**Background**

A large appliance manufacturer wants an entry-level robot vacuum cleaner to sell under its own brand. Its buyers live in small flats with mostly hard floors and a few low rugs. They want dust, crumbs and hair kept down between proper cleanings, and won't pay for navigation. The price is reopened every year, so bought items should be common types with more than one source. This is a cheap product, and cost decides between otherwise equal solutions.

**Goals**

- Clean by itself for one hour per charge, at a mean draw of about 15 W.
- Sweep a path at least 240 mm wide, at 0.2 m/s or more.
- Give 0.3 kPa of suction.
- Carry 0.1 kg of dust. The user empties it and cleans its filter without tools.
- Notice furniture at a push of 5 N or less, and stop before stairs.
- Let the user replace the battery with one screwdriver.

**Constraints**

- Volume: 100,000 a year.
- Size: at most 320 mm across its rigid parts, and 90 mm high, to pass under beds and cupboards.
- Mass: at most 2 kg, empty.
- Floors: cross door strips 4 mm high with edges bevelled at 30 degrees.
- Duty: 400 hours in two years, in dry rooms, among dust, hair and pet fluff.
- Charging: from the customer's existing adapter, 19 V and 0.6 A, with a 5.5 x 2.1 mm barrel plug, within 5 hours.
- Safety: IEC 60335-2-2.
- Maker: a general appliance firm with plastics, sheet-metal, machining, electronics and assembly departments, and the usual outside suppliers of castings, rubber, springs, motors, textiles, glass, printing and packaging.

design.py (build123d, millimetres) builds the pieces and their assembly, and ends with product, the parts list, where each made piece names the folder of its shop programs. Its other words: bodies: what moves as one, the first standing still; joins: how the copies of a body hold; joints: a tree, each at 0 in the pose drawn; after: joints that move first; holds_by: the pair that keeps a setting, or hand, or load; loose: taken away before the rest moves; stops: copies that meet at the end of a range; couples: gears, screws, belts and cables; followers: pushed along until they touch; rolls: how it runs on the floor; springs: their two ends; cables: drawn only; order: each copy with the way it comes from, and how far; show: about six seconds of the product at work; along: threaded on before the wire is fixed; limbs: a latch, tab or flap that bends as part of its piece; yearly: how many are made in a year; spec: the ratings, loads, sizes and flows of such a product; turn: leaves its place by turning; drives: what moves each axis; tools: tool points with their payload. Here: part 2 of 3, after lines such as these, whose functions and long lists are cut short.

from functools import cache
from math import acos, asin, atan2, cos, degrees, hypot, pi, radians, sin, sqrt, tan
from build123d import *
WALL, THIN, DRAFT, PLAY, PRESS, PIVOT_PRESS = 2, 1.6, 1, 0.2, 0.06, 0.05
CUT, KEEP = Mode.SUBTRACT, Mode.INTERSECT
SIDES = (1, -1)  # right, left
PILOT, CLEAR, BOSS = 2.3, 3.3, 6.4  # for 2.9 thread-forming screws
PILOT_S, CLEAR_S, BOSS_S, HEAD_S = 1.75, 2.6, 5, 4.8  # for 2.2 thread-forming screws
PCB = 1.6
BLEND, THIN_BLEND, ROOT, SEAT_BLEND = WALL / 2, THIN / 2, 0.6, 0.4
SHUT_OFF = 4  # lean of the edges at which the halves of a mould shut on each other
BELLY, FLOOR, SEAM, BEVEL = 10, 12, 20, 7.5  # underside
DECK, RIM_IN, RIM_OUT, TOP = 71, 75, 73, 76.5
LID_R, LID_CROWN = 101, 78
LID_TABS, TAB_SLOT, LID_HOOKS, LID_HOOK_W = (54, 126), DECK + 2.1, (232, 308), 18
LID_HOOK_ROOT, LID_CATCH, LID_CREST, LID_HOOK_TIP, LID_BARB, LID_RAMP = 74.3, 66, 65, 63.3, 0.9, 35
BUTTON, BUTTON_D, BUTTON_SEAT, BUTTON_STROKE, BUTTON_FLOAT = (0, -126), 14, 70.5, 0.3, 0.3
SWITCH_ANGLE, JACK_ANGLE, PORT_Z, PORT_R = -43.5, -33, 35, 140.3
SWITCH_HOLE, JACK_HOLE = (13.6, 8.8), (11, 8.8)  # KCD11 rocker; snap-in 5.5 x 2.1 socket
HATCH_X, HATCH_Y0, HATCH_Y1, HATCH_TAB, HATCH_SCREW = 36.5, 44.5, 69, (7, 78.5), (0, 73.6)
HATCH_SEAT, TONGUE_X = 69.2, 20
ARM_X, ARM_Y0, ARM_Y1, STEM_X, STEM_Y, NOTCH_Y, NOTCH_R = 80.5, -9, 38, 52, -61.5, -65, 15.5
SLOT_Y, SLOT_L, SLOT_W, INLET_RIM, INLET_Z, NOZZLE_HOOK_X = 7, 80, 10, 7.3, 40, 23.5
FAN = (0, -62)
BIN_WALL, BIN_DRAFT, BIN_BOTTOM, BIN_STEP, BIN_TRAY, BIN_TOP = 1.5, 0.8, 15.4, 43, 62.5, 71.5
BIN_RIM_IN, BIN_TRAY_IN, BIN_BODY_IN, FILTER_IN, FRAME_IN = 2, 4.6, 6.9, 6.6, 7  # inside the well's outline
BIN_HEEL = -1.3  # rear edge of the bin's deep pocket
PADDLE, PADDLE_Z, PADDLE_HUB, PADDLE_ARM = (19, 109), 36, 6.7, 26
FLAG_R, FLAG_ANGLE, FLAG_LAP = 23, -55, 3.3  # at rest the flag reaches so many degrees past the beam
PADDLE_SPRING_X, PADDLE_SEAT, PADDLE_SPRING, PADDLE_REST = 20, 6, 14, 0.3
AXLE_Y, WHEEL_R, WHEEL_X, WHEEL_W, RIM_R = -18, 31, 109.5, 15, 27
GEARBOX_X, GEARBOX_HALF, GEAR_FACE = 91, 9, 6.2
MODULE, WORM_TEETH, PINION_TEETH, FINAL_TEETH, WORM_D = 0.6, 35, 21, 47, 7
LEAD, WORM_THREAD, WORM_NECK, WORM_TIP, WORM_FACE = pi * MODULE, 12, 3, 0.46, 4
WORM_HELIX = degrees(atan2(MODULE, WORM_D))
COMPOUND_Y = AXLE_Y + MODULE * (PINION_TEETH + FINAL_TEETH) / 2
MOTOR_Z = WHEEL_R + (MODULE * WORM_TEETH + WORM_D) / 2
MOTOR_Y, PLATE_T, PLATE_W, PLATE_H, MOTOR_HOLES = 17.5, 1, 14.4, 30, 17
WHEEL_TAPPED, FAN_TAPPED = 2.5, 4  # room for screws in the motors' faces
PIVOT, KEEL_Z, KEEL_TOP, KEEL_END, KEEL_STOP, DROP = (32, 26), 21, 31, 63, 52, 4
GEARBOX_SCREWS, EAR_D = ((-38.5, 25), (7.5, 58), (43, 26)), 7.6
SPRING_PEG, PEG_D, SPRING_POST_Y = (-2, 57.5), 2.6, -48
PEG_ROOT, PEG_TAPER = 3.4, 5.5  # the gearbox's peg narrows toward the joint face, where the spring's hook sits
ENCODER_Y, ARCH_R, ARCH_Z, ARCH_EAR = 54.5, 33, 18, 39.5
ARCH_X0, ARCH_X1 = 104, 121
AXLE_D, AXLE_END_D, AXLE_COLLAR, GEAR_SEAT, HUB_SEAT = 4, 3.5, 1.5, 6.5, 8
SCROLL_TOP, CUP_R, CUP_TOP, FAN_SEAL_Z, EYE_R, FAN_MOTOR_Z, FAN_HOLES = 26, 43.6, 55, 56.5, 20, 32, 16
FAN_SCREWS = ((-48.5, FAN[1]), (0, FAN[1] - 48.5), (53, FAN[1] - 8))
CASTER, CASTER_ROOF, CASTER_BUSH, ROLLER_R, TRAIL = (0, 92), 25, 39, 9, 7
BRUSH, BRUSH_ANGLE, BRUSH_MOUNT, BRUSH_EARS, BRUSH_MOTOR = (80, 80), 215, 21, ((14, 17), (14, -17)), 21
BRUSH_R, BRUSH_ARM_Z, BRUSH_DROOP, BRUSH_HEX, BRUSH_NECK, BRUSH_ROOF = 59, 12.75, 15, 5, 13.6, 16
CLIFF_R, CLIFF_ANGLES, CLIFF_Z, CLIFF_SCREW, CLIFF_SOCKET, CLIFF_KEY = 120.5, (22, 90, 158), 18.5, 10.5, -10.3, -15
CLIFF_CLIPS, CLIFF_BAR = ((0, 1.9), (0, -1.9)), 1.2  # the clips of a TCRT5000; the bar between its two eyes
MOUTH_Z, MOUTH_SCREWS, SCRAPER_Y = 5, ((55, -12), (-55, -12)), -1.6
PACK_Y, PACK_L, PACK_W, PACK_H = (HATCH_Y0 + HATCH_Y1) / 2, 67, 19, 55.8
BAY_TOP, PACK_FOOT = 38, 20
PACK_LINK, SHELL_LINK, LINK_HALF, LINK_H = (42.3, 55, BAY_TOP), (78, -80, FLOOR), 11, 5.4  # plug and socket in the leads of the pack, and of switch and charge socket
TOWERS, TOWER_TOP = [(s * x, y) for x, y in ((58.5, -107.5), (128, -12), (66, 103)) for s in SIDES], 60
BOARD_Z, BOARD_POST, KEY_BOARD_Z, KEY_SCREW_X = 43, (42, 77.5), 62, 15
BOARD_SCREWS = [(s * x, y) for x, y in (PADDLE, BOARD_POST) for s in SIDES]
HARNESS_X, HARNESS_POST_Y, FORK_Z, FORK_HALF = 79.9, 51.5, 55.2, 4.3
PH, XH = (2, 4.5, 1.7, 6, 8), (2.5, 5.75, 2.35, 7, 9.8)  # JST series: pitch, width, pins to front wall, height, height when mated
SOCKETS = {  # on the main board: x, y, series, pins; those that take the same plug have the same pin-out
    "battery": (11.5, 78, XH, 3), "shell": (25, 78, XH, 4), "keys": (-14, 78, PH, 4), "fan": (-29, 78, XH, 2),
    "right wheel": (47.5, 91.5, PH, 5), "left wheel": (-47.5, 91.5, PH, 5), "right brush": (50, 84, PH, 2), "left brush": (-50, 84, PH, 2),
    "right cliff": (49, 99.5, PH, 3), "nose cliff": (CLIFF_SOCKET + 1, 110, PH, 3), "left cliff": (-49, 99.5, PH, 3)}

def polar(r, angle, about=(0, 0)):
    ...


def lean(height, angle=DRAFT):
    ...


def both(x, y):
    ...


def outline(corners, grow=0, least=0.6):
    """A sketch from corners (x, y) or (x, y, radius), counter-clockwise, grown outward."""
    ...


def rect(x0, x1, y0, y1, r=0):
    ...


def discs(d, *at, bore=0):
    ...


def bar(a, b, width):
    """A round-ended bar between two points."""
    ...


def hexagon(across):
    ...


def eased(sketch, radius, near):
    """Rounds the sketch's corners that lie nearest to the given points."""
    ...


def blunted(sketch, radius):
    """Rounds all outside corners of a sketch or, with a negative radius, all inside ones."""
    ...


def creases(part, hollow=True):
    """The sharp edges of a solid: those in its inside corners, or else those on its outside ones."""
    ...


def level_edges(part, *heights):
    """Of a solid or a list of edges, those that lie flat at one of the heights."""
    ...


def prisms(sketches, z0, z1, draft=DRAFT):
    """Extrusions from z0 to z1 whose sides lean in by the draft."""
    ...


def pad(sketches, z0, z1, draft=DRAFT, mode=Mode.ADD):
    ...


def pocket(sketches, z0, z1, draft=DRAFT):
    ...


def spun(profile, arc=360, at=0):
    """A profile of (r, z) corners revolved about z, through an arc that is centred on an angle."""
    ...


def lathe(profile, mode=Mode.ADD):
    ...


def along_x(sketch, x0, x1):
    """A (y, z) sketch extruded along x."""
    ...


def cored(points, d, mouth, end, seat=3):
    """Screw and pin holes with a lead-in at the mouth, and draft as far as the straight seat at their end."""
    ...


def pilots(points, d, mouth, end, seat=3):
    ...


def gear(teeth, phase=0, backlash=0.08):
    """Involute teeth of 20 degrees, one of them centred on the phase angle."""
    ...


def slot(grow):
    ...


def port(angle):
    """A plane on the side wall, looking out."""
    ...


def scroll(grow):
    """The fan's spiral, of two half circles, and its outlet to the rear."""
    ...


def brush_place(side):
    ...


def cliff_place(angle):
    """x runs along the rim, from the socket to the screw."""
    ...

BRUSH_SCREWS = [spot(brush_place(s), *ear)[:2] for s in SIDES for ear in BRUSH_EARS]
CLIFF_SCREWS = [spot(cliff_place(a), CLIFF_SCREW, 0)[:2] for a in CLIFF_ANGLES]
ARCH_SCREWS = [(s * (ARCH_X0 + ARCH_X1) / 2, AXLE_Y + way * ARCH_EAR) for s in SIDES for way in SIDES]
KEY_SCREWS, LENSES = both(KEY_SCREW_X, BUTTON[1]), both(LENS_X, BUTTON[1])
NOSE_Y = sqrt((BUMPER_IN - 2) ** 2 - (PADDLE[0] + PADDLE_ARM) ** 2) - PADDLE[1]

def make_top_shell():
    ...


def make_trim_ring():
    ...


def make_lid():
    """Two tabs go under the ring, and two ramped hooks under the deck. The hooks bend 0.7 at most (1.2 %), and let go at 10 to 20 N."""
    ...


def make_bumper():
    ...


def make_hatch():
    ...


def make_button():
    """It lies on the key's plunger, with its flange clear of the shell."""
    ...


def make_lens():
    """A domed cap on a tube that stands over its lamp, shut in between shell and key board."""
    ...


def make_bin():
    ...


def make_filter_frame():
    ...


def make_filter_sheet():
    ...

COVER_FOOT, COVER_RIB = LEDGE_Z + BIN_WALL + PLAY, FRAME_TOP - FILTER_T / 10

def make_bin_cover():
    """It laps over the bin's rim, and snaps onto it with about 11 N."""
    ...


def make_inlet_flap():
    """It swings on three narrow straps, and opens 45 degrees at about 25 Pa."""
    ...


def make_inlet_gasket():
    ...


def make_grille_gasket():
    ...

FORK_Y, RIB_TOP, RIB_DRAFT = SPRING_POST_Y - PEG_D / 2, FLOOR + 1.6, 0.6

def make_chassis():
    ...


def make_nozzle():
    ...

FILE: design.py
SCRAPER_L, SCRAPER_T, MOUTH_FLOOR = 84, 1, MOUTH_Z + 1.8


def make_mouth_plate():
    """Ramps of 30 degrees all round carry it over door strips."""
    corners = [(-66, -23, 11), (66, -23, 11), (66, -1, 11), (49, SLOT_Y + 17.5, 11), (-49, SLOT_Y + 17.5, 11), (-66, -1, 11)]
    x, land, ramp = SCRAPER_L / 2, BELLY - 0.8, 30
    with BuildPart() as p:
        pad(outline(corners), BELLY, land, 0)
        pad(outline(corners), land, MOUTH_Z, 90 - ramp)
        pocket(outline(corners, -2.3), BELLY, MOUTH_FLOOR, 90 - ramp)
        pad([slot(2.4), rect(-x - 1, x + 1, SCRAPER_Y - 2, SCRAPER_Y + 2), discs(9.4, *MOUTH_SCREWS)], BELLY, MOUTH_FLOOR - 0.4, -2)
        pocket(slot(-0.5), BELLY, MOUTH_Z, -15)
        pocket(rect(-x - PLAY, x + PLAY, SCRAPER_Y - 0.6, SCRAPER_Y + 0.6), MOUTH_Z, MOUTH_FLOOR, 0)
        pocket(rect(-x - 3, x + 3, SCRAPER_Y - 0.6, SCRAPER_Y + 0.6), MOUTH_FLOOR, BELLY, -0.6)
        pocket(discs(6.2, *MOUTH_SCREWS), BELLY - WALL, MOUTH_Z, -DRAFT)
        pocket(discs(CLEAR, *MOUTH_SCREWS), BELLY - WALL, BELLY, 0)
    return p.part


def scraper_plan():
    x = SCRAPER_L / 2
    right = [(x, 0, 0.5), (x, MOUTH_FLOOR), (x + 2.7, MOUTH_FLOOR), (x + 2.7, BELLY)]
    return outline(right + [(-c[0], *c[1:]) for c in right[::-1]])


def make_scraper():
    with BuildPart() as p:
        pad(scraper_plan(), 0, SCRAPER_T, 0)
    return p.part


FAN_PLATE, SEAT_R = SCROLL_TOP + 1.8, 15.5


def under_motor_seat():
    return Pos(FAN) * spun([(0, SCROLL_TOP), (SEAT_R + 0.5, SCROLL_TOP), (SEAT_R, FAN_MOTOR_Z - 1.8), (0, FAN_MOTOR_Z - 1.8)])


def make_fan_cover():
    ears = [bar(FAN, screw, 9.6) for screw in FAN_SCREWS]
    spokes = [Rot(0, 0, 45 + 90 * k) * rect(0, EYE_R + 5, -0.9, 0.9) for k in range(4)]
    with BuildPart() as p:
        pad(scroll(THIN) + discs(2 * CUP_R + 2.6, FAN) + ears, SCROLL_TOP, FAN_PLATE, 0)
        pad(discs(9.6, *FAN_SCREWS, bore=BOSS + 0.3), SCROLL_TOP, SCROLL_TOP - 1.5, 3)  # pilots on the chassis' bosses
        pocket(discs(CLEAR, *FAN_SCREWS), SCROLL_TOP, FAN_PLATE, 0)
        with Locations(FAN):
            pad(discs(2 * CUP_R + 0.6, bore=2 * CUP_R - 3.6), FAN_PLATE, CUP_TOP, 0.6)
            fillet(level_edges(creases(p), FAN_PLATE), (FAN_PLATE - SCROLL_TOP) / 2)
            pocket(rect(-CUP_R - 2, -CUP_R + 4, -1.3, 1.3), CUP_TOP, CUP_TOP - 1.3, 3)  # the motor's leads fill it, and the gasket shuts it
            pocket(discs(2 * EYE_R), FAN_PLATE, SCROLL_TOP, 20)
            pad(blunted(discs(2 * SEAT_R) + spokes, -THIN_BLEND), SCROLL_TOP, FAN_MOTOR_Z + 5)
            fillet(level_edges(creases(p), FAN_PLATE), ROOT)
            pocket(discs(28), FAN_MOTOR_Z, FAN_MOTOR_Z + 5, -DRAFT)
            fillet(level_edges(creases(p), FAN_MOTOR_Z), 0.7)  # clears the rounded edge of the motor's can
            pocket([discs(8 + PLAY), discs(2.8, *both(FAN_HOLES / 2, 0))], FAN_MOTOR_Z - 1.8, FAN_MOTOR_Z, 0)  # face of a 365 motor
        add(under_motor_seat(), mode=CUT)
    return p.part


IMPELLER_Z, FAN_SHAFT = FLOOR + 2, 16


def make_impeller():
    top, r, blades, disc = SCROLL_TOP - 0.8, 31, 11, 1.4
    with BuildSketch() as blade:
        SlotArc(Edge.make_three_point_arc(polar(14.5, 0), polar(22.5, 27), polar(r - 1.6, 51)), 1.6)
    with BuildPart() as p:
        lathe([(0, IMPELLER_Z), (r, IMPELLER_Z), (r, IMPELLER_Z + disc), (3.2, IMPELLER_Z + disc, 1.5), (3, top), (0, top)])
        pad([Rot(0, 0, k * 360 / blades) * blade.sketch for k in range(blades)], IMPELLER_Z + disc, top)
        fillet(creases(p), disc / 2)
        pilots([(0, 0)], 2.3 - PRESS, top, FAN_MOTOR_Z - FAN_SHAFT, 7)
    return p.part


FAN_GASKET = (CUP_R - 2.6, CUP_R + 1.2)


def make_fan_gasket():  # 2.2 thick, squeezed to 1.5 by the shell
    with BuildPart() as p:
        pad(discs(2 * FAN_GASKET[1], bore=2 * FAN_GASKET[0]), 0, 2.2, 0)
    return p.part


def pad_plan():
    return rect(-28, 28, -5, 5, 2)


def make_battery_pad():
    with BuildPart() as p:
        pad(pad_plan(), 0, 2, 0)
    return p.part


# ---------------------------------------------------------------- wheel modules

GEAR_ROOM = [(AXLE_Y - 18.7, WHEEL_R - 18.7, 18.4), (AXLE_Y + 2.3, WHEEL_R - 18.7, 18), (MOTOR_Y + 2, KEEL_Z - 0.4, 1), (MOTOR_Y + 2, 62, 2.6),
             (3.5, 62, 4), (3.5, 52, 1), (AXLE_Y - 18.7, 52, 18.4)]
ENCODER_TAB, SIDE_PLATE = (ENCODER_Y - 1.5, ENCODER_Y + 3.5), GEARBOX_HALF - THIN


def gearbox_cheeks():
    """Ears of the side plate that carry the spring's peg and the encoder board."""
    return [rect(SPRING_PEG[0] - 3, 5.5, 50.5, SPRING_PEG[1] + 3, 1.2), rect(ENCODER_Y - 5, KEEL_END - 1.2, KEEL_TOP - 1, KEEL_TOP + 3.6)]


@cache
def gearbox_rooms():
    """Gear chamber, hollows of the keel, opening for the motor's can and groove for its plate."""
    ears = discs(EAR_D, PIVOT, *GEARBOX_SCREWS)
    jaws = [rect(MOTOR_Y - PLATE_T - 1.9, MOTOR_Y + 2, z0, z1) for z0, z1 in ((KEEL_Z - 4, MOTOR_Z - 12.5), (MOTOR_Z + 12.5, 62))]
    keel = rect(MOTOR_Y + 2, KEEL_END - THIN, KEEL_Z + THIN, KEEL_TOP - THIN) + rect(MOTOR_Y - 1.5, MOTOR_Y + 3, KEEL_Z + THIN, KEEL_TOP - 2.6)
    keel += rect(ENCODER_Y - 4, KEEL_END - THIN, KEEL_TOP - 3, KEEL_TOP + 2)
    rooms = (outline(GEAR_ROOM, -WALL) - jaws - ears, keel - discs(EAR_D + 0.6, PIVOT, GEARBOX_SCREWS[2]))
    with BuildPart() as p:
        pad([blunted(room, BLEND) for room in rooms], 0, SIDE_PLATE)
        fillet(level_edges(p, SIDE_PLATE), THIN_BLEND)
        pad(discs(3.5, PIVOT), 0, GEARBOX_HALF - 3.5)
        pad(rect(MOTOR_Y - 0.3, MOTOR_Y + 2.2, MOTOR_Z - 11.8, MOTOR_Z + 11.8), GEARBOX_HALF, 0, -SHUT_OFF)
        pad(rect(MOTOR_Y - PLATE_T - 0.1, MOTOR_Y + 0.1, MOTOR_Z - PLATE_H / 2 - 0.05, MOTOR_Z + PLATE_H / 2 + 0.05), SIDE_PLATE, 0, -0.6)
    return p.part


@cache
def gearbox_half():
    """What both halves share. x is forward, y up; it lies from the joint face at z = 0 to its side plate."""
    w, axle, pin = GEARBOX_HALF, (AXLE_Y, WHEEL_R), (COMPOUND_Y, WHEEL_R)
    tail = GEARBOX_SCREWS[0]
    plan = outline(GEAR_ROOM) + rect(MOTOR_Y, KEEL_END, KEEL_Z, KEEL_TOP, 1) + discs(EAR_D, tail)
    with BuildPart() as p:
        pad(eased(plan, THIN_BLEND, [polar(EAR_D / 2, angle, tail) for angle in (60, -25)] + [(MOTOR_Y + 2.5, KEEL_TOP)]), 0, w)
        pad(gearbox_cheeks(), w, SIDE_PLATE, 0)
        pad(discs(PEG_ROOT, SPRING_PEG), SIDE_PLATE, 0, PEG_TAPER)
        fillet(level_edges(creases(p).filter_by(GeomType.CIRCLE), SIDE_PLATE).sort_by_distance((*SPRING_PEG, SIDE_PLATE))[0], ROOT)
        add(gearbox_rooms(), mode=CUT)
        pocket(rect(*ENCODER_TAB, KEEL_TOP, KEEL_TOP + PCB + PLAY), SIDE_PLATE, w, 0)
        add(prisms([discs(7.6, axle), discs(5, pin)], SIDE_PLATE, GEAR_FACE + 0.15) + prisms([discs(7.6, axle), discs(5, pin)], w, w + 1.2))  # bearings
        add(cored([axle], AXLE_D + PLAY, GEAR_FACE + 0.15, w + 1.2) + cored([pin], 2.1, GEAR_FACE + 0.15, w + 0.15) + cored([PIVOT], 3 + PLAY, w, w - 3.5), mode=CUT)
    return p.part


def gearbox_lap(grow):
    """The lap in the joint round the gears, which locates the halves and keeps the grease in."""
    return (outline(GEAR_ROOM, -1.05 + grow) - outline(GEAR_ROOM, -WALL - grow)) & rect(-60, 1 + grow, 0, 53)


def make_gearbox_cover():
    with BuildPart() as p:
        add(gearbox_half())
        pocket(gearbox_lap(0.08), 0, 1.2, 0)
        pocket(discs(HEAD_S - 0.2, *GEARBOX_SCREWS), THIN, GEARBOX_HALF, -0.6)
        pocket(discs(CLEAR_S, *GEARBOX_SCREWS), 0, THIN, 0)
    return p.part


def make_gearbox_case():
    with BuildPart() as p:
        add(gearbox_half())
        mirror(about=Plane.XY, mode=Mode.REPLACE)
        pad(gearbox_lap(0), 0, 1, 0)
        pilots(GEARBOX_SCREWS, PILOT_S, 0, 1.5 - GEARBOX_HALF)
    return p.part


MOTOR_BOSS_HOLE, MOTOR_SCREW_HOLE, PLATE_R = 6.6, 3.2, 1


def make_motor_plate():
    with BuildPart() as p:
        pad(rect(-PLATE_W / 2, PLATE_W / 2, -PLATE_H / 2, PLATE_H / 2, PLATE_R), 0, PLATE_T, 0)
        pocket([discs(MOTOR_BOSS_HOLE), discs(MOTOR_SCREW_HOLE, (0, MOTOR_HOLES / 2), (0, -MOTOR_HOLES / 2))], 0, PLATE_T, 0)  # face of a 370 motor
    return p.part


WORM_OUT, WORM_ROOT, WORM_BORE, WORM_NECK_D = WORM_D + 2 * MODULE, WORM_D - 2.5 * MODULE, 2, 5.2


def make_worm():
    """One right-hand start. z = 0 is the middle of the thread, where the groove lies toward +x."""
    half, root, over = WORM_THREAD / 2, WORM_ROOT / 2, WORM_OUT / 2 + 0.2
    flank = WORM_TIP / 2 + lean(over - root, 20)
    section = Plane.XZ * outline([(root, -WORM_TIP / 2), (over, -flank), (over, flank), (root, WORM_TIP / 2)]).face()
    groove = Solid.sweep(section, Wire([Edge.make_helix(LEAD, LEAD, WORM_D / 2)]), is_frenet=True)
    with BuildPart() as p:
        add(spun([(0, -half - WORM_NECK), (WORM_NECK_D / 2, -half - WORM_NECK), (WORM_NECK_D / 2, -half), (WORM_OUT / 2, -half), (WORM_OUT / 2, half), (0, half)], at=90))
        for k in range(-4, 4):
            add(Pos(0, 0, k * LEAD) * groove, mode=CUT, clean=False)
        add(spun([(0, -half - WORM_NECK), (WORM_BORE / 2 + 0.3, -half - WORM_NECK), (WORM_BORE / 2, -half - WORM_NECK + 0.3), (WORM_BORE / 2, half), (0, half)]), mode=CUT, clean=False)
    return p.part


def make_compound_gear():
    """Worm wheel and pinion in one; the wheel's teeth are right-hand helical, at the worm's lead angle, with 0.1 of play on the worm."""
    twist = degrees(WORM_FACE * tan(radians(WORM_HELIX)) / (MODULE * WORM_TEETH / 2))
    with BuildPart() as p:
        add(Solid.extrude_linear_with_rotation(Pos(0, 0, -WORM_FACE / 2) * gear(WORM_TEETH, 90 - twist / 2, 0.03), (0, 0, 0), (0, 0, WORM_FACE), twist))
        pad(gear(PINION_TEETH, 0), WORM_FACE / 2, GEAR_FACE, 0)
        pocket(discs(16), -WORM_FACE / 2, WORM_FACE / 2 - 1.8, 2)
        pad(discs(5), WORM_FACE / 2 - 1.8, -GEAR_FACE)
        pocket(discs(2 + PLAY), -GEAR_FACE, GEAR_FACE, 0)
    return p.part


def make_final_gear():
    with BuildPart() as p:
        pad(gear(FINAL_TEETH, 0), 2.4, GEAR_FACE - 0.1, 0)
        pocket(discs(23), 2.4, 4.2, 2)
        pad(discs(7.6), 4.2, AXLE_COLLAR - GEAR_FACE, 0.6)
        pad(discs(7.6), 4.2, GEAR_FACE, 0)
        pilots([(0, 0)], AXLE_D - PRESS, AXLE_COLLAR - GEAR_FACE, GEAR_FACE, GEAR_SEAT)
    return p.part


HUB_IN = WHEEL_X - WHEEL_W / 2 - GEARBOX_X
AXLE_PROFILE = [(0, -10), (1.7, -10), (AXLE_D / 2, -9.7), (AXLE_D / 2, -GEAR_FACE), (3, -GEAR_FACE), (3, AXLE_COLLAR - GEAR_FACE),
                (AXLE_D / 2, AXLE_COLLAR - GEAR_FACE), (AXLE_D / 2, HUB_IN - 0.4), (AXLE_END_D / 2, HUB_IN), (AXLE_END_D / 2, HUB_IN + 13.6), (1.4, HUB_IN + 14), (0, HUB_IN + 14)]


def make_axle():
    """Knurled under the gear and under the hub."""
    with BuildPart() as p:
        lathe(AXLE_PROFILE)
    return p.part


def rim_form():
    """The hub's rim with the eight keys that the tyre is moulded over."""
    h = WHEEL_W / 2
    with BuildPart() as p:
        pad(discs(2 * RIM_R), -h, h, 0.6)
        pad([Rot(0, 0, 45 * k) * rect(RIM_R - 1, RIM_R + 1, -1, 1) for k in range(8)], -h, h - 3, 0.6)
    return p.part


def make_wheel_hub():
    h, wall = WHEEL_W / 2, 1.8
    with BuildPart() as p:
        add(rim_form())
        spokes = [Rot(0, 0, 45 * k) * rect(0, RIM_R, -0.6, 0.6) for k in range(8)]
        pocket(blunted(discs(2 * (RIM_R - wall)) - spokes, 1.4), -h, h - wall, 0.6)
        fillet(level_edges(p, h - wall), wall / 2)
        pilots([(0, 0)], AXLE_END_D - PRESS, -h, h, HUB_SEAT)
    return p.part


def make_tyre():
    h, lugs = WHEEL_W / 2, 24
    with BuildPart() as p:
        lathe([(0, -h), (WHEEL_R - 0.2, -h), (WHEEL_R, 0), (WHEEL_R - 0.2, h), (0, h)])
        add(rim_form(), mode=CUT)
        for way in SIDES:  # two staggered rows of lugs
            pocket([Rot(0, 0, (k + 0.25 * way) * 360 / lugs) * rect(WHEEL_R - 1.3, WHEEL_R + 1, -1.3, 1.3) for k in range(lugs)], way * h, way * 0.8)
    return p.part


def arch_form(inset):
    r, half = ARCH_R + THIN - inset, (ARCH_X1 - ARCH_X0) / 2
    y, z = polar(r, 2, (0, WHEEL_R))
    foot = y + lean(z - ARCH_Z, 2)
    with BuildSketch() as s:
        with BuildLine():
            Polyline((-y, z), (-foot, ARCH_Z), (foot, ARCH_Z), (y, z))
            ThreePointArc((y, z), (0, WHEEL_R + r), (-y, z))
        make_face()
    with BuildPart() as p:
        add(along_x(s.sketch, -half - 5, half + 5))
        pad(rect(-half - 6, half + 0.6 - inset, -60, 60), ARCH_Z, DECK, 0.6, KEEP)
        pad(rect(-half, half + 6, -60, 60), ARCH_Z, DECK, 3, KEEP)  # the open side leans for the mould's shut-off
        fillet(p.faces().sort_by(Axis.X)[-1].edges().sort_by(Axis.Z)[1:], THIN + THIN_BLEND - inset)
    return p.part


def make_wheel_arch():
    ears = [(0, way * ARCH_EAR) for way in SIDES]
    with BuildPart() as p:
        add(arch_form(0))
        pad(bar(*ears, 7), ARCH_Z, ARCH_Z + THIN, 0)
        fillet(level_edges(creases(p), ARCH_Z + THIN), THIN_BLEND)
        add(arch_form(THIN), mode=CUT)
        pocket(discs(CLEAR_S, *ears), ARCH_Z, ARCH_Z + THIN, 0)
    return p.part


def make_encoder_disc():
    with BuildPart() as p:
        pad(discs(19), -0.6, 0.6, 0)
        pocket([Rot(0, 0, 45 * k) * outline([polar(6, -11), polar(11, -11), polar(11, 11), polar(6, 11)]) for k in range(8)], -0.6, 0.6, 0)
        pad(discs(5.4), 0.6, 3.4)
        pilots([(0, 0)], 2 - PRESS, 3.4, -0.6)
    return p.part


WHEEL_SPRING = SPRING_PEG[0] - PEG_D / 2 - SPRING_POST_Y
WHEEL_COIL, PADDLE_COIL = (6.5, 0.65), (5, 0.35)  # outside, wire


def make_wheel_spring():
    with BuildPart() as p:
        pad(discs(WHEEL_COIL[0], bore=WHEEL_COIL[0] - 2 * WHEEL_COIL[1]), 0, WHEEL_SPRING, 0)
    return p.part


# ---------------------------------------------------------------- caster, brushes and bumper paddles

FORK_TOP, STEM_FOOT = CASTER_ROOF - 3.4, 19.4


def roller_pin_hole(x0, x1):
    return along_x(discs(2 - PRESS, (-TRAIL, ROLLER_R)), x0, x1)


def make_caster_fork():
    cheek = outline([(-TRAIL - 3.6, ROLLER_R - 3.6, 3), (-TRAIL + 3, ROLLER_R - 3.6, 3), (11, FORK_TOP), (-12, FORK_TOP)])
    with BuildPart() as p:
        pad(discs(31), FORK_TOP, FORK_TOP + 1.8)
        pad(discs(8), FORK_TOP + 1.8, CASTER_ROOF, 30)  # narrows to a small thrust face, so that the fork swivels easily
        pad(discs(8), FORK_TOP, STEM_FOOT - 0.4)
        for s in SIDES:
            add(along_x(cheek, s * 4, s * 9) & prisms(rect(s * 5.1, s * 8.2, -20, 20), FORK_TOP, 0, 0.6)[0])
        add(roller_pin_hole(-10, 10), mode=CUT)
        pilots([(0, 0)], 4 - PRESS, CASTER_ROOF, STEM_FOOT - 0.4, 6)
    return p.part


def make_caster_roller():
    half = [(1.1, 4.9), (2.7, 4.9), (2.8, 1), (ROLLER_R - 2.1, 1), (ROLLER_R - 2, 4.6), (ROLLER_R - 0.5, 4.6, 0.6)]
    with BuildPart() as p:
        lathe([(c[0], -c[1], *c[2:]) for c in half] + [(ROLLER_R, 0)] + half[::-1])
    return p.part


def pin_profile(d, tip, neck, head_d, head_h):
    return [(0, tip), (0.4 * d, tip), (d / 2, tip + 0.5), (d / 2, neck), (head_d / 2, neck), (head_d / 2, neck + head_h - 0.3), (head_d / 2 - 0.3, neck + head_h), (0, neck + head_h)]


STEM_PROFILE = pin_profile(4, STEM_FOOT, CASTER_BUSH + 0.3, 7, 1.6)
ROLLER_PIN_PROFILE, PIVOT_PIN_PROFILE = pin_profile(2, -8, 8.1, 3.4, 0.8), pin_profile(3, -13, 12.6, 5, 1)


def make_caster_stem():
    """Knurled where it is pressed into the fork."""
    with BuildPart() as p:
        lathe(STEM_PROFILE)
    return p.part


def make_roller_pin():
    """Knurled under its head, in one cheek of the fork."""
    with BuildPart() as p:
        lathe(ROLLER_PIN_PROFILE)
    return p.part


def make_pivot_pin():
    """Knurled under its head, in the outer lug of the chassis."""
    with BuildPart() as p:
        lathe(PIVOT_PIN_PROFILE)
    return p.part


BRUSH_FOOT, BRUSH_TOP, BRUSH_BARB, TUFT_ROOT, ARM_END = 7, BRUSH_ROOF - 1, BRUSH_NECK + 0.35, 8.5, 14.5


def tuft_place(k):
    """z runs outward along the arm."""
    return Rot(0, 0, 120 * k) * Pos(0, 0, BRUSH_ARM_Z) * Rot(0, 90 + BRUSH_DROOP, 0)


def make_tuft():
    """Drawn as the floor bends its tip up."""
    tip = Pos(BRUSH_ARM_Z / cos(radians(BRUSH_DROOP)) - lean(BRUSH_R, BRUSH_DROOP) - 0.5, 0, BRUSH_R)
    with BuildPart() as p:
        pad(discs(2.2), TUFT_ROOT, ARM_END + 2, 0)
        add(Solid.make_loft([Wire.make_circle(1.1, Plane.XY.offset(ARM_END + 2)), tip * Wire([Edge.make_ellipse(0.5, 4)])], ruled=True))
    return p.part


def brush_bore(top):
    """For the 5 mm hexagon of the gear motor."""
    return prisms(hexagon(BRUSH_HEX + 0.35), BRUSH_FOOT, top, 0.6)


def brush_hollow():
    """The room round the socket, and the slits that free its two fingers; they lean for the mould's shut-off."""
    room = discs(14, bore=8.2) - rect(-10, 10, -0.6, 0.6) + [rect(-2, 2, s * 3.7, s * 4.6) for s in SIDES]
    slits = [rect(a * 0.9, a * 2.3, b * 1.1, b * 4.8) for a in SIDES for b in SIDES]
    return prisms(room, BRUSH_TOP, BRUSH_FOOT + THIN) + prisms(slits, BRUSH_TOP, BRUSH_FOOT + THIN, SHUT_OFF)


def make_brush_hub():
    """Only the bristles hang below its foot. Its fingers snap into the neck of the shaft, hold by faces of 60 degrees, and let go at about 10 N."""
    y = BRUSH_HEX / 2
    barb = [(y - 0.4, BRUSH_BARB), (y + 0.25, BRUSH_BARB - lean(0.65, 30)), (y + 0.25, BRUSH_TOP), (y + 0.1, BRUSH_TOP)]
    with BuildPart() as p:
        lathe([(0, BRUSH_FOOT), (7.8, BRUSH_FOOT, 2), (9.8, BRUSH_ARM_Z - lean(9.8, BRUSH_DROOP)), (9, BRUSH_TOP, 0.6), (0, BRUSH_TOP)])
        with Locations(*[tuft_place(k) for k in range(3)]):
            lathe([(0, 6), (2.2, 6), (2.1, ARM_END, 0.6), (0, ARM_END)])
            pocket(discs(2.2), TUFT_ROOT, ARM_END, 0)
        add(brush_hollow() + brush_bore(BRUSH_TOP), mode=CUT)
        add([Rot(0, 0, a) * along_x(outline(barb), -0.9, 0.9) for a in (0, 180)])
    return p.part


FELT = (10.8, 17.5)


def make_felt_washer():
    with BuildPart() as p:
        pad(discs(FELT[1], bore=FELT[0]), 0, 1, 0)
    return p.part


def make_paddle():
    """The same above and below its middle, so that it serves left and right."""
    y, nose = PADDLE_SEAT + 1.2, (PADDLE_ARM, NOSE_Y)
    arms = bar((0, 0), (14, y), 2.4) + bar((14, y), (PADDLE_ARM, y), 2.4) + bar((PADDLE_ARM, y), nose, 2.4) + discs(4, nose)
    arms += bar((0, 0), polar(FLAG_R, FLAG_ANGLE - 20), 2.4)
    flag = discs(2 * FLAG_R + 1.2, bore=2 * FLAG_R - 1.2) & outline([(0, 0), polar(40, FLAG_ANGLE - 20), polar(40, FLAG_ANGLE + FLAG_LAP)])
    with BuildPart() as p:
        for way in SIDES:
            pad(arms, 0, way * 3, 0)
            pad(flag, 0, way * 5, 0.6)
            pad(discs(9.6), 0, way * (PADDLE_HUB - 0.1))
        pad(bar((PADDLE_SPRING_X, y - 0.5), (PADDLE_SPRING_X, PADDLE_SEAT - 3), 3), -1.2, 1.2, 0)  # spring spigot
        pocket(discs(6.2 + PLAY), -PADDLE_HUB, PADDLE_HUB, 0)
    return p.part


def make_paddle_spring():
    with BuildPart() as p:
        pad(discs(PADDLE_COIL[0], bore=PADDLE_COIL[0] - 2 * PADDLE_COIL[1]), 0, PADDLE_SPRING, 0)
    return p.part


WINDOW_TOP, PANE_TOP = CLIFF_Z - PLAY, BELLY + 1.2


def make_sensor_window():
    """Two panes, flush with the belly. A black bar of the chassis stands between them, under the sensor's own wall, so that no light crosses."""
    with BuildPart() as p:
        pad(rect(-7.3, 7.3, -5, 5, 2), WINDOW_TOP, FLOOR)
        pad([rect(s * CLIFF_BAR / 2, s * 5.85, -3.65, 3.65, 1) for s in SIDES], FLOOR, BELLY)
        pocket(rect(-6, 6, -3.7, 3.7, 0.8), CLIFF_Z, FLOOR + 1.2)
        pocket(rect(-4.6, 4.6, -2.4, 2.4, 0.8), FLOOR + 1.2, PANE_TOP)
        pocket(rect(-CLIFF_BAR / 2 - 0.1, CLIFF_BAR / 2 + 0.1, -3.4, 3.4), FLOOR + 1.2, BELLY, 0)
    return p.part


# ---------------------------------------------------------------- boards

MAIN_EDGE = [(-47, 72.5, 2), (47, 72.5, 2), (57, 83, 2), (57, 108, 3), (40, 118, 3), (18, 122.5, 1), (-6, 122.5, 1), (-6, 119, 1), (-16, 119, 1),
             (-18, 122.5, 1), (-40, 118, 3), (-57, 108, 3), (-57, 83, 2)]
KEY_EDGE = [(-31, BUTTON[1] - 6.5, 1.5), (31, BUTTON[1] - 6.5, 1.5), (31, BUTTON[1] + 6.5, 1.5), (20, BUTTON[1] + 6.5, 1), (20, BUTTON[1] + 13, 1.5),
            (-20, BUTTON[1] + 13, 1.5), (-20, BUTTON[1] + 6.5, 1), (-31, BUTTON[1] + 6.5, 1.5)]
KEY_SOCKET = (-8, BUTTON[1] + 8.5)
CLIFF_EDGE = [(-15.5, -5, 0.8), (14.5, -5, 1), (14.5, 5, 1), (-15.5, 5, 0.8), (-15.5, 1.4, 0.3), (-13.7, 1.4, 0.5), (-13.7, -1.4, 0.5), (-15.5, -1.4, 0.3)]
ENCODER_EDGE = [(-7.2, -4.8, 0.5), (7.2, -4.8, 0.5), (7.2, -1.3, 0.5), (8.8, -1.3, 0.5), (8.8, 3.3, 0.5), (7.2, 3.3, 0.5), (7.2, 8.3, 0.5)]
ENCODER_EDGE += [(-x, y, r) for x, y, r in ENCODER_EDGE[:1:-1]]
ENCODER_WIRES = [(k * 3.6, 5.6) for k in (-1, 0, 1)]
BARRIERS = [(s * polar(FLAG_R, FLAG_ANGLE, PADDLE)[0], polar(FLAG_R, FLAG_ANGLE, PADDLE)[1], s * FLAG_ANGLE) for s in SIDES]


def make_main_board():
    with BuildPart() as p:
        pad(outline(MAIN_EDGE) - discs(3.2, *BOARD_SCREWS), 0, PCB, 0)
    return p.part


def make_key_board():
    with BuildPart() as p:
        pad(outline(KEY_EDGE) - discs(2.5, *KEY_SCREWS), 0, PCB, 0)
    return p.part


def make_cliff_board():
    with BuildPart() as p:
        pad(outline(CLIFF_EDGE) - discs(2.5, (CLIFF_SCREW, 0), *CLIFF_CLIPS), 0, PCB, 0)
    return p.part

def make_encoder_board():
    with BuildPart() as p:
        pad(outline(ENCODER_EDGE), 0, PCB, 0)
    return p.part



def make_screw(d, length, head_d, head_h, point):
    tip = [(0.1 * d, -length), (d / 2, 0.8 * d - length)] if point else [(0.38 * d, -length), (d / 2, 0.12 * d - length)]
    with BuildPart() as p:
        lathe([(0, -length), *tip, (d / 2, 0), (head_d / 2, 0), (head_d / 2, head_h, 0.45 * head_h), (0, head_h)])
        pocket([Rot(0, 0, a) * rect(-0.27 * head_d, 0.27 * head_d, -0.06 * head_d, 0.06 * head_d) for a in (0, 90)], head_h, 0.45 * head_h, 0)
    return p.part


def make_spring_washer():
    with BuildPart() as p:
        pad(discs(6, bore=2.7), 0, 0.5, 0)
    return p.part


def make_dowel(d, length):
    c = d / 10
    with BuildPart() as p:
        lathe([(0, 0), (d / 2 - c, 0), (d / 2, c), (d / 2, length - c), (d / 2 - c, length), (0, length)])
    return p.part


WHEEL_CAN, FAN_CAN = 30.8, 32.6
WHEEL_TAGS, FAN_TAGS = both(8.5, 0), both(6, -8)


def make_motor(d, length, boss, shaft, holes, thread, depth, tags):
    """A can motor: its face at z = 0, the shaft toward +z."""
    with BuildPart() as p:
        lathe([(0, -length - 1.5), (3.2, -length - 1.5), (3.2, -length), (d / 2, -length, 0.5), (d / 2, 0, 0.8), (boss / 2, 0), (boss / 2, 1.7), (0, 1.7)])
        pad([rect(x - 1, x + 1, y - 0.25, y + 0.25) for x, y in tags], -length, -length - 2.6, 0)
        pocket(discs(shaft + 0.06), 2, -length - 2, 0)
        pocket(discs(thread, *holes), 0, -depth, 0)
    return p.part


def make_wheel_motor_shaft():
    with BuildPart() as p:
        pad(discs(2), -39, 21, 0)
        pad(discs(WORM_BORE + 0.01), 8, 21, 0)  # knurled here and under the encoder disc, and drawn plain
    return p.part


TIE_Y, TIE_LEADS, MOTOR_R, WIRE = 41.5, 12.8, 12.2, 1.1  # the tie's place; height of the leads under it; 24 AWG


def tie_loop(grow):
    x, shoulder = 2.5 * WIRE + 0.3 + grow / 3, polar(MOTOR_R + grow, 55)
    return discs(2 * (MOTOR_R + grow)) + outline([shoulder, (x, TIE_LEADS + WIRE / 2 + grow), (-x, TIE_LEADS + WIRE / 2 + grow), (-shoulder[0], shoulder[1])])


def make_cable_tie():
    """Round the wheel motor and its five leads."""
    with BuildPart() as p:
        pad(tie_loop(1), -1.25, 1.25, 0)
        pad(Rot(0, 0, 45) * rect(MOTOR_R, MOTOR_R + 3.6, -2.2, 2.2, 0.5), -2.2, 2.2, 0)
        pocket(tie_loop(0), -2.2, 2.2, 0)
    return p.part


def make_harness_tie():
    """Round both prongs of a fork, over the wires."""
    x, y = FORK_HALF - 0.1, 0.6
    with BuildPart() as p:
        pad(rect(-x - 1, x + 1, -y - 1, y + 1, 1), -1.25, 1.25, 0)
        pad(rect(-2.2, 2.2, -y - 3.6, -y, 0.5), -1.25, 3.1, 0)
        pocket(rect(-x, x, -y, y), -1.25, 1.25, 0)
    return p.part


def make_fan_motor_shaft():
    with BuildPart() as p:
        pad(discs(2.3), -FAN_CAN - 1.5, FAN_SHAFT, 0)  # knurled under the impeller, and drawn plain
    return p.part


BRUSH_CAN_TOP, BRUSH_TAGS = BRUSH_MOUNT + 25, [(BRUSH_MOTOR, 7), (BRUSH_MOTOR, -7)]


def make_brush_motor():
    """A flat spur gearbox with a 300 motor on it; the output points down at the origin."""
    with BuildPart() as p:
        pad(bar((0, 0), (BRUSH_MOTOR, 0), 26), BRUSH_MOUNT + 0.2, BRUSH_MOUNT + 12, 0)
        pad(bar(*BRUSH_EARS, 7) - discs(CLEAR_S, *BRUSH_EARS), BRUSH_MOUNT + 3, BRUSH_MOUNT + 3 + THIN, 0)
        pad(discs(24.4, (BRUSH_MOTOR, 0)), BRUSH_MOUNT + 12, BRUSH_CAN_TOP, 0)
        pad([rect(x - 1, x + 1, y - 0.25, y + 0.25) for x, y in BRUSH_TAGS], BRUSH_CAN_TOP, BRUSH_CAN_TOP + 2.6, 0)
        pad(discs(10.4), BRUSH_MOUNT + 1, BRUSH_TOP + 0.3, 0)
        pocket(discs(6.1), BRUSH_TOP, BRUSH_MOUNT + 9, 0)
    return p.part


def make_brush_motor_output():
    with BuildPart() as p:
        pad(discs(6), BRUSH_TOP, BRUSH_MOUNT + 9, 0)
        pad(discs(4.1), BRUSH_TOP, BRUSH_NECK, 0)
        pad(hexagon(BRUSH_HEX), BRUSH_NECK, BRUSH_FOOT + 1, 0)
    return p.part


PACK_TAGS = [(PACK_FOOT + 1, y, 0.9) for y in (-5.9, -7.3, -8.7)]


def make_battery():
    """Three 18650 cells, one above the other, in a sleeve, with a ribbon to pull it out by. Plus, thermistor and minus leave under the lowest cell, and trail behind it through the hatch."""
    r = PACK_W / 2
    with BuildPart() as p:
        add(along_x(bar((0, r), (0, PACK_H - r), PACK_W), -PACK_L / 2, PACK_L / 2))
        pad(rect(-PACK_FOOT, PACK_FOOT, -r, -4), 0, 5, 0)  # protection board
        add([along_x(discs(1.3, (y, z)), PACK_FOOT, x) for x, y, z in PACK_TAGS])
        ribbon = [(r - 0.1, PACK_H - r), (r + 0.2, PACK_H - r), (r + 0.2, PACK_H + 0.2, 4), (-r, PACK_H + 0.2), (-r, PACK_H - 0.1), (r - 0.1, PACK_H - 0.1, 3.7)]
        add(along_x(outline(ribbon), -6, 6))
    return p.part


def make_link_socket(pins):
    """JST SM receptacle, with the nub for its plug's latch."""
    x = pin_row(XH, pins)[-1][0]
    with BuildPart() as p:
        pad(rect(-x - 2.7, x + 2.7, -5, LINK_HALF), 0, LINK_H, 0)
        pocket(rect(-x - 1.6, x + 1.6, -5, 2), 0.7, LINK_H - 0.7, 0)
        add(along_x(outline([(-3.4, LINK_H), (-1.6, LINK_H), (-1.6, LINK_H + 0.6), (-2.2, LINK_H + 0.6)]), -1, 1))
    return p.part


def make_link_plug(pins):
    x, z, end = pin_row(XH, pins)[-1][0] + 1.55, LINK_H, -LINK_HALF
    latch = [(end + 1, z - 0.8), (end + 3, z - 0.8), (end + 3, z + 0.7), (-1.5, z + 0.7), (-1.5, z + 0.1), (-0.8, z + 0.1), (0, z + 1.5), (end + 1, z + 1.5)]
    with BuildPart() as p:
        pad(rect(-x, x, end, 2), 0.7, z - 0.8, 0)
        add(along_x(outline(latch), -2, 2))
    return p.part


def pin_row(series, pins):
    return [((k - (pins - 1) / 2) * series[0], 0) for k in range(pins)]


def shroud(series, pins, inset):
    pitch, width, front = series[:3]
    x = pin_row(series, pins)[-1][0] + pitch - inset
    return rect(-x, x, front - width + inset, front - inset)


def make_socket(series, pins):
    """JST header, top entry, with the slot that keys its plug."""
    with BuildPart() as p:
        pad(shroud(series, pins, 0), 0, series[3], 0)
        pocket(shroud(series, pins, 0.55) + rect(-0.6, 0.6, 0, series[2]), 1.5, series[3], 0)
        pad(discs(0.6, *pin_row(series, pins)), 1.5, series[3] - 0.6, 0)
    return p.part


def make_plug(series, pins):
    """JST crimp housing, drawn as it sits in its header."""
    with BuildPart() as p:
        pad(shroud(series, pins, 0.55) + rect(-0.5, 0.5, 0, series[2]), 1.5, series[4], 0)
        pad(shroud(series, pins, 0.1), series[4] - 0.9, series[4], 0)
        pocket(discs(0.6, *pin_row(series, pins)), 1.5, series[3], 0)
    return p.part


def make_barrier():
    """Slotted light barrier, 3 mm gap."""
    with BuildPart() as p:
        pad(rect(-3.2, 3.2, -2.1, 2.1), 0, 5.4, 0)
        pocket(rect(-1.5, 1.5, -3, 3), 1.3, 5.4, 0)
    return p.part


def make_reflex_sensor():
    with BuildPart() as p:
        pad(rect(-5.1, 5.1, -2.9, 2.9), 0, 5, 0)
        pad([discs(3, *both(2.4, 0)), rect(-0.4, 0.4, -2.9, 2.9)], 5, 7, 0)
        pad(discs(2.3, *CLIFF_CLIPS), 0, -PCB - 1.4, 0)  # the clips are drawn without their barbs
    return p.part


def make_key():
    with BuildPart() as p:
        pad(rect(-3, 3, -3, 3), 0, 3.5, 0)
        pocket(discs(3.6), 3.5, 2 - BUTTON_STROKE, 0)
    return p.part


def make_key_plunger():
    with BuildPart() as p:
        pad(discs(3.5), 2, 5, 0)
    return p.part


PORT_TAG, PORT_DEPTH = 3.5, 15


def snap_in_body(hole):
    """Bezel, body, spring wings and two tags of a panel part; the panel's face is z = 0."""
    w, h = hole[0] / 2, hole[1] / 2
    with BuildPart() as p:
        pad(rect(-w - 1, w + 1, -h - 1, h + 1, 0.6), 0, 1.6, 0)
        pad(rect(-w + 0.1, w - 0.1, -h + 0.1, h - 0.1), 0, -11, 0)
        pad([rect(s * PORT_TAG - 0.3, s * PORT_TAG + 0.3, -1.5, 1.5) for s in SIDES], -11, -PORT_DEPTH, 0)
        add([along_x(outline([(s * (h - 0.2), -7), (s * (h + 0.5), -1.8), (s * (h - 0.2), -1.8)][::s]), -2, 2) for s in SIDES])
    return p.part


def make_master_switch():
    with BuildPart() as p:
        add(snap_in_body(SWITCH_HOLE))
        add(Rot(0, 0, 90) * along_x(outline([(-5.8, 1.6), (5.8, 1.6), (5.8, 2.4), (0, 2.8), (-5.8, 4.4)]), -3.4, 3.4))
    return p.part


def make_charge_socket():
    with BuildPart() as p:
        add(snap_in_body(JACK_HOLE))
        pocket(discs(6, bore=2), 1.6, -8, 0)  # barrel plug 5.5 x 2.1
    return p.part


# ---------------------------------------------------------------- places

def gearbox(side, y=0, z=0, x=0):
    """z runs along the axle toward +x."""
    return Location(Plane.YZ.offset(side * GEARBOX_X + x)) * Pos(y, z)


def outward(side, y, z, x=0):
    """z runs along the axle toward the wheel."""
    return gearbox(side, y, z) * Rot(0, 0 if side > 0 else 180, 0) * Pos(0, 0, x)


def motor_line(side, y):
    """z runs rearward along the wheel motor's shaft."""
    return Location(Plane.XZ) * Pos(side * GEARBOX_X, MOTOR_Z, -y)


def paddle_place(side):
    return Pos(side * PADDLE[0], PADDLE[1], PADDLE_Z - 0.1) * Rot(0, 0 if side > 0 else 180, 0)


FLIP, FORWARD = Rot(180, 0, 0), Rot(-90, 0, 0)
FAN_FACE, ENCODER_PLACES = Pos(*FAN, FAN_MOTOR_Z) * Rot(0, 180, 0), {s: Pos(s * GEARBOX_X, ENCODER_Y, KEEL_TOP) for s in SIDES}
CLIFF_NAMES = ("right cliff", "nose cliff", "left cliff")
HEADERS = {  # every header of every board: place, series, pins
    **{name: (Pos(x, y, BOARD_Z + PCB), series, pins) for name, (x, y, series, pins) in SOCKETS.items()},
    **{f"{name} board": (cliff_place(a) * Pos(CLIFF_SOCKET, 0, CLIFF_Z + PCB), PH, 3) for name, a in zip(CLIFF_NAMES, CLIFF_ANGLES)},
    "key board": (Pos(*KEY_SOCKET, KEY_BOARD_Z) * FLIP, PH, 4)}
HEADER_KINDS = {"PH2": (PH, 2), "PH3": (PH, 3), "PH4": (PH, 4), "PH5": (PH, 5), "XH2": (XH, 2), "XH3": (XH, 3), "XH4": (XH, 4)}


def headers(kind):
    return {name: place for name, (place, *size) in HEADERS.items() if tuple(size) == HEADER_KINDS[kind]}


LID_TILT = degrees(atan2(DECK - LID_HOOK_TIP, LID_R - polar(LID_R - 0.9, LID_HOOKS[0] - 4.9)[1]))
LID_PLACE = Pos(-255, -21) * Rot(0, 0, 1.7) * Pos(0, LID_R) * Rot(-LID_TILT, 0, 0) * Pos(0, -LID_R, -DECK)
BIN_TILT = degrees(atan2(BIN_TRAY - BIN_BOTTOM, BIN_HEEL - STEM_Y - BIN_TRAY_IN - lean(BIN_TOP - BIN_TRAY, BIN_DRAFT)))
BIN_PLACE = Pos(235, 49) * Rot(0, 0, -5.3) * Rot(BIN_TILT, 0, 0) * Pos(0, -BIN_HEEL, -BIN_BOTTOM)
COVER_PLACE = Pos(229, -87) * Rot(0, 0, -4) * Pos(0, 0, -COVER_RIB)

if __name__ == "__main__":
    screw, small_screw = make_screw(2.9, 9.5, 5.5, 2.4, True), make_screw(2.2, 6.5, 4.2, 1.8, True)
    m3, m25 = make_screw(3, 3, 5.6, 2.4, False), make_screw(2.5, 5, 5, 2.1, False)
    wheel_motor = make_motor(2 * MOTOR_R, WHEEL_CAN, 6.4, 2, [(0, s * MOTOR_HOLES / 2) for s in SIDES], 3, WHEEL_TAPPED, WHEEL_TAGS)
    fan_motor = make_motor(27.7, FAN_CAN, 8, 2.3, both(FAN_HOLES / 2, 0), 2.5, FAN_TAPPED, FAN_TAGS)
    case, cover, plate, worm, shaft = make_gearbox_case(), make_gearbox_cover(), make_motor_plate(), make_worm(), make_wheel_motor_shaft()
    compound, final, axle, hub, tyre = make_compound_gear(), make_final_gear(), make_axle(), make_wheel_hub(), make_tyre()
    gear_pin, pivot_pin, disc, encoder, barrier = make_dowel(2, 18), make_pivot_pin(), make_encoder_disc(), make_encoder_board(), make_barrier()
    wheel_spring, wheel_arch, paddle, paddle_spring, lens = make_wheel_spring(), make_wheel_arch(), make_paddle(), make_paddle_spring(), make_lens()
    brush_motor, output, brush, tuft, felt = make_brush_motor(), make_brush_motor_output(), make_brush_hub(), make_tuft(), make_felt_washer()
    window, cliff, reflex, tie = make_sensor_window(), make_cliff_board(), make_reflex_sensor(), make_cable_tie()
    washer, harness_tie = make_spring_washer(), make_harness_tie()
    sockets = {kind: make_socket(*size) for kind, size in HEADER_KINDS.items()}
    plugs = {kind: make_plug(*size) for kind, size in HEADER_KINDS.items()}
    key_seat = Pos(*BUTTON, KEY_BOARD_Z + PCB)
    assembly = Compound(children=[
        Location() * make_chassis(),  # Chassis-1
        Location() * make_top_shell(),  # Top shell-1
        Location() * make_trim_ring(),  # Trim ring-1
        Location() * make_bumper(),  # Bumper-1
        Location() * make_hatch(),  # Battery hatch-1
        Pos(BUTTON) * make_button(),  # Start button-1
        *[Pos(at) * lens for at in LENSES],  # Lens
        port(SWITCH_ANGLE).location * make_master_switch(),  # Master switch-1
        port(JACK_ANGLE).location * make_charge_socket(),  # Charge socket-1
        LID_PLACE * make_lid(),  # Lid-1
        BIN_PLACE * make_bin(),  # Dust bin-1
        BIN_PLACE * make_filter_sheet(),  # Filter sheet-1
        BIN_PLACE * make_filter_frame(),  # Filter frame-1
        BIN_PLACE * make_inlet_flap(),  # Inlet flap-1
        BIN_PLACE * make_inlet_gasket(),  # Inlet gasket-1
        BIN_PLACE * make_grille_gasket(),  # Grille gasket-1
        COVER_PLACE * make_bin_cover(),  # Bin cover-1
        Location() * make_nozzle(),  # Nozzle-1
        Location() * make_mouth_plate(),  # Mouth plate-1
        Pos(0, SCRAPER_Y + SCRAPER_T / 2) * Rot(90, 0, 0) * make_scraper(),  # Scraper-1
        Location() * make_fan_cover(),  # Fan cover-1
        FAN_FACE * fan_motor,  # Fan motor-1
        FAN_FACE * make_fan_motor_shaft(),  # Fan motor shaft-1
        Pos(FAN) * make_impeller(),  # Impeller-1
        Pos(*FAN, CUP_TOP) * make_fan_gasket(),  # Fan gasket-1
        *[FAN_FACE * Pos(*at, 1.8) * washer for at in both(FAN_HOLES / 2, 0)],  # Spring washer
        *[FAN_FACE * Pos(*at, 2.3) * m25 for at in both(FAN_HOLES / 2, 0)],  # Fan motor screw
        *[gearbox(s) * case for s in SIDES],  # Gearbox case
        *[gearbox(s) * cover for s in SIDES],  # Gearbox cover
        *[motor_line(s, MOTOR_Y) * wheel_motor for s in SIDES],  # Wheel motor
        *[motor_line(s, MOTOR_Y) * shaft for s in SIDES],  # Wheel motor shaft
        *[motor_line(s, MOTOR_Y) * plate for s in SIDES],  # Motor plate
        *[motor_line(s, MOTOR_Y - PLATE_T) * Pos(0, way * MOTOR_HOLES / 2) * m3 for s in SIDES for way in SIDES],  # Wheel motor screw
        *[motor_line(s, COMPOUND_Y) * Rot(0, 0, -90) * worm for s in SIDES],  # Worm
        *[motor_line(s, ENCODER_Y) * disc for s in SIDES],  # Encoder disc
        *[motor_line(s, TIE_Y) * Rot(0, 90 - 90 * s, 0) * tie for s in SIDES],  # Cable tie
        *[outward(s, COMPOUND_Y, WHEEL_R) * compound for s in SIDES],  # Compound gear
        *[gearbox(s, COMPOUND_Y, WHEEL_R, -GEARBOX_HALF) * gear_pin for s in SIDES],  # Gear pin
        *[outward(s, AXLE_Y, WHEEL_R) * final for s in SIDES],  # Final gear
        *[outward(s, AXLE_Y, WHEEL_R) * axle for s in SIDES],  # Axle
        *[outward(s, AXLE_Y, WHEEL_R, WHEEL_X - GEARBOX_X) * hub for s in SIDES],  # Wheel hub
        *[outward(s, AXLE_Y, WHEEL_R, WHEEL_X - GEARBOX_X) * tyre for s in SIDES],  # Tyre
        *[gearbox(s, *at, THIN) * small_screw for s in SIDES for at in GEARBOX_SCREWS],  # Gearbox screw
        *[ENCODER_PLACES[s] * encoder for s in SIDES],  # Encoder board
        *[ENCODER_PLACES[s] * Pos(0, 0, PCB) * Rot(0, 0, 90) * barrier for s in SIDES],  # Encoder light barrier
        *[outward(s, *PIVOT) * pivot_pin for s in SIDES],  # Pivot pin
        *[Pos(s * GEARBOX_X, SPRING_POST_Y, SPRING_PEG[1]) * FORWARD * wheel_spring for s in SIDES],  # Wheel spring
        *[Pos(s * (ARCH_X0 + ARCH_X1) / 2, AXLE_Y) * Rot(0, 0, 90 - 90 * s) * wheel_arch for s in SIDES],  # Wheel arch
        *[Pos(*at, ARCH_Z + THIN) * small_screw for at in ARCH_SCREWS],  # Arch screw
        Pos(CASTER) * make_caster_fork(),  # Caster fork-1
        Pos(CASTER) * make_caster_stem(),  # Caster stem-1
        Pos(0, CASTER[1] - TRAIL, ROLLER_R) * Rot(0, 90, 0) * make_caster_roller(),  # Caster roller-1
        Pos(0, CASTER[1] - TRAIL, ROLLER_R) * Rot(0, 90, 0) * make_roller_pin(),  # Roller pin-1
        *[brush_place(s) * brush_motor for s in SIDES],  # Brush gear motor
        *[brush_place(s) * output for s in SIDES],  # Brush motor output
        *[brush_place(s) * brush for s in SIDES],  # Brush hub
        *[brush_place(s) * tuft_place(k) * tuft for s in SIDES for k in range(3)],  # Bristle tuft
        *[Pos(*at, BRUSH_TOP) * felt for at in both(*BRUSH)],  # Felt washer
        *[Pos(*at, BRUSH_MOUNT + 3 + THIN) * small_screw for at in BRUSH_SCREWS],  # Brush motor screw
        *[paddle_place(s) * paddle for s in SIDES],  # Bumper paddle
        *[Pos(s * (PADDLE[0] + PADDLE_SPRING_X), PADDLE[1] + PADDLE_SEAT - PADDLE_SPRING, PADDLE_Z - 0.1) * FORWARD * paddle_spring for s in SIDES],  # Bumper spring
        *[cliff_place(a) * window for a in CLIFF_ANGLES],  # Sensor window
        *[cliff_place(a) * Pos(0, 0, CLIFF_Z) * cliff for a in CLIFF_ANGLES],  # Cliff board
        *[cliff_place(a) * Pos(0, 0, CLIFF_Z) * FLIP * reflex for a in CLIFF_ANGLES],  # Cliff sensor
        *[Pos(*at, CLIFF_Z + PCB) * small_screw for at in CLIFF_SCREWS],  # Cliff board screw
        Pos(0, 0, BOARD_Z) * make_main_board(),  # Main board-1
        *[Pos(x, y, BOARD_Z) * Rot(0, 0, a) * FLIP * barrier for x, y, a in BARRIERS],  # Bumper light barrier
        *[Pos(*at, BOARD_Z + PCB) * screw for at in BOARD_SCREWS],  # Board screw
        Pos(0, 0, KEY_BOARD_Z) * make_key_board(),  # Key board-1
        key_seat * make_key(),  # Start key-1
        key_seat * make_key_plunger(),  # Start key plunger-1
        *[Pos(*at, KEY_BOARD_Z) * FLIP * small_screw for at in KEY_SCREWS],  # Key board screw
        *[place * sockets["PH2"] for place in headers("PH2").values()],  # Socket PH2
        *[place * sockets["PH3"] for place in headers("PH3").values()],  # Socket PH3
        *[place * sockets["PH4"] for place in headers("PH4").values()],  # Socket PH4
        *[place * sockets["PH5"] for place in headers("PH5").values()],  # Socket PH5
        *[place * sockets["XH2"] for place in headers("XH2").values()],  # Socket XH2
        *[place * sockets["XH3"] for place in headers("XH3").values()],  # Socket XH3
        *[place * sockets["XH4"] for place in headers("XH4").values()],  # Socket XH4
        *[place * plugs["PH2"] for place in headers("PH2").values()],  # Plug PH2
        *[place * plugs["PH3"] for place in headers("PH3").values()],  # Plug PH3
        *[place * plugs["PH4"] for place in headers("PH4").values()],  # Plug PH4
        *[place * plugs["PH5"] for place in headers("PH5").values()],  # Plug PH5
        *[place * plugs["XH2"] for place in headers("XH2").values()],  # Plug XH2
        *[place * plugs["XH3"] for place in headers("XH3").values()],  # Plug XH3
        *[place * plugs["XH4"] for place in headers("XH4").values()],  # Plug XH4
        Pos(0, PACK_Y, FLOOR) * make_battery(),  # Battery pack-1
        Pos(PACK_LINK) * make_link_socket(3),  # Socket SM3-1
        Pos(PACK_LINK) * make_link_plug(3),  # Plug SM3-1
        Pos(SHELL_LINK) * make_link_socket(4),  # Socket SM4-1
        Pos(SHELL_LINK) * make_link_plug(4),  # Plug SM4-1
        *[Pos(s * HARNESS_X, FORK_Y, FORK_Z + 8.4) * harness_tie for s in SIDES],  # Harness tie
        Pos(0, PACK_Y, HATCH_SEAT - 2) * make_battery_pad(),  # Battery pad-1
        Pos(*HATCH_SCREW, HATCH_SEAT) * small_screw,  # Hatch screw-1
        *[Pos(*at, FAN_PLATE) * screw for at in FAN_SCREWS],  # Fan cover screw
        *[Pos(*at, BELLY - WALL) * FLIP * screw for at in MOUTH_SCREWS],  # Mouth screw
        *[Pos(*at, TOWER_TOP - WALL) * FLIP * screw for at in TOWERS],  # Shell screw
    ])


def copies(piece, *numbers):
    return [f"{piece}-{n}" for n in numbers]


def put(names, way=None, travel=None, **more):
    step = {"put": [names] if isinstance(names, str) else names}
    return {**step, **({"from": way, "travel": travel} if way else {}), **more}


def group(name, *steps):
    return {"group": name, "steps": list(steps)}


def made(name, material, finish, **more):
    return {name: {"folder": name.lower().replace(" ", "_"), "material": material, "finish": finish, **more}}


def tapped(d, pitch, holes, depth):
    return [{"male": False, "d": d, "pitch": pitch, "from": [x, y, 0], "to": [x, y, -depth]} for x, y in holes]


UP, DOWN, AHEAD, ASTERN, RIGHT, LEFT = [0, 0, 1], [0, 0, -1], [0, 1, 0], [0, -1, 0], [1, 0, 0], [-1, 0, 0]
PAIR = ((1, "right", 1), (2, "left", -1))  # copy number, name, side
WHITE, BLUE, NAVY, BLACK = "#f1f3f2 plastic", "#3a5578 plastic", "#1d2440 plastic", "#24272c plastic"
POM, TAPPING, TAPPING_S = "acetal (POM)", {"bought": "TAPPING 2.9x9.5"}, {"bought": "TAPPING 2.2x6.5"}
WHEEL_MOTOR = "brushed DC motor RF-370, 12 V 3 W, 7500 rpm, with knurled front and tail shaft and suppression capacitor"
FAN_MOTOR = "brushed DC motor RS-365, 12 V 9 W, 12000 rpm, with knurled shaft and suppression capacitor"
BRUSH_GEARED = "side brush gear motor, 12 V 1 W, 50:1 gearbox, 160 rpm, with suppression capacitor"
BARRIER = {"bought": "slotted light barrier EE-SX1106, 3 mm gap", "finish": "black plastic", "material": "PC", "grams": 0.2}
KEY = "tactile switch 6 x 6 x 5, 12 V 50 mA"


def wheel_module_steps(n, name, s):
    gears = [put(f"Compound gear-{n}", RIGHT, 30), put(f"@{name} axle", RIGHT, 45)]
    return [
        group(f"{name} motor", put([f"Wheel motor-{n}", f"Wheel motor shaft-{n}"]), put(f"Motor plate-{n}", ASTERN, 30),
              put(copies("Wheel motor screw", 2 * n - 1, 2 * n), ASTERN, 30), put(f"Worm-{n}", ASTERN, 25), put(f"Encoder disc-{n}", AHEAD, 15)),
        group(f"{name} axle", put(f"Axle-{n}"), put(f"Final gear-{n}", [s, 0, 0], 40)),
        group(f"{name} encoder", put(f"Encoder board-{n}"), put(f"Encoder light barrier-{n}", UP, 10)),
        group(f"{name} wheel", put(f"Wheel hub-{n}"), put(f"Tyre-{n}", [s, 0, 0], 25)),  # the tyre is moulded on, not pushed on
        group(f"{name} wheel module", put(f"Gearbox case-{n}"), put(f"Gear pin-{n}", RIGHT, 25), *gears[::s], put(f"@{name} encoder", RIGHT, 25),
              put(f"@{name} motor", RIGHT, 45), put(f"Gearbox cover-{n}", RIGHT, 40), put(copies("Gearbox screw", 3 * n - 2, 3 * n - 1, 3 * n), RIGHT, 25),
              put(f"Cable tie-{n}", in_place="tied"), put(f"@{name} wheel", [s, 0, 0], 30)),
        put(f"@{name} wheel module", UP, 80), put(f"Pivot pin-{n}", [s, 0, 0], 65), put(f"Wheel spring-{n}", UP, 25), put(f"Wheel arch-{n}", UP, 60)]
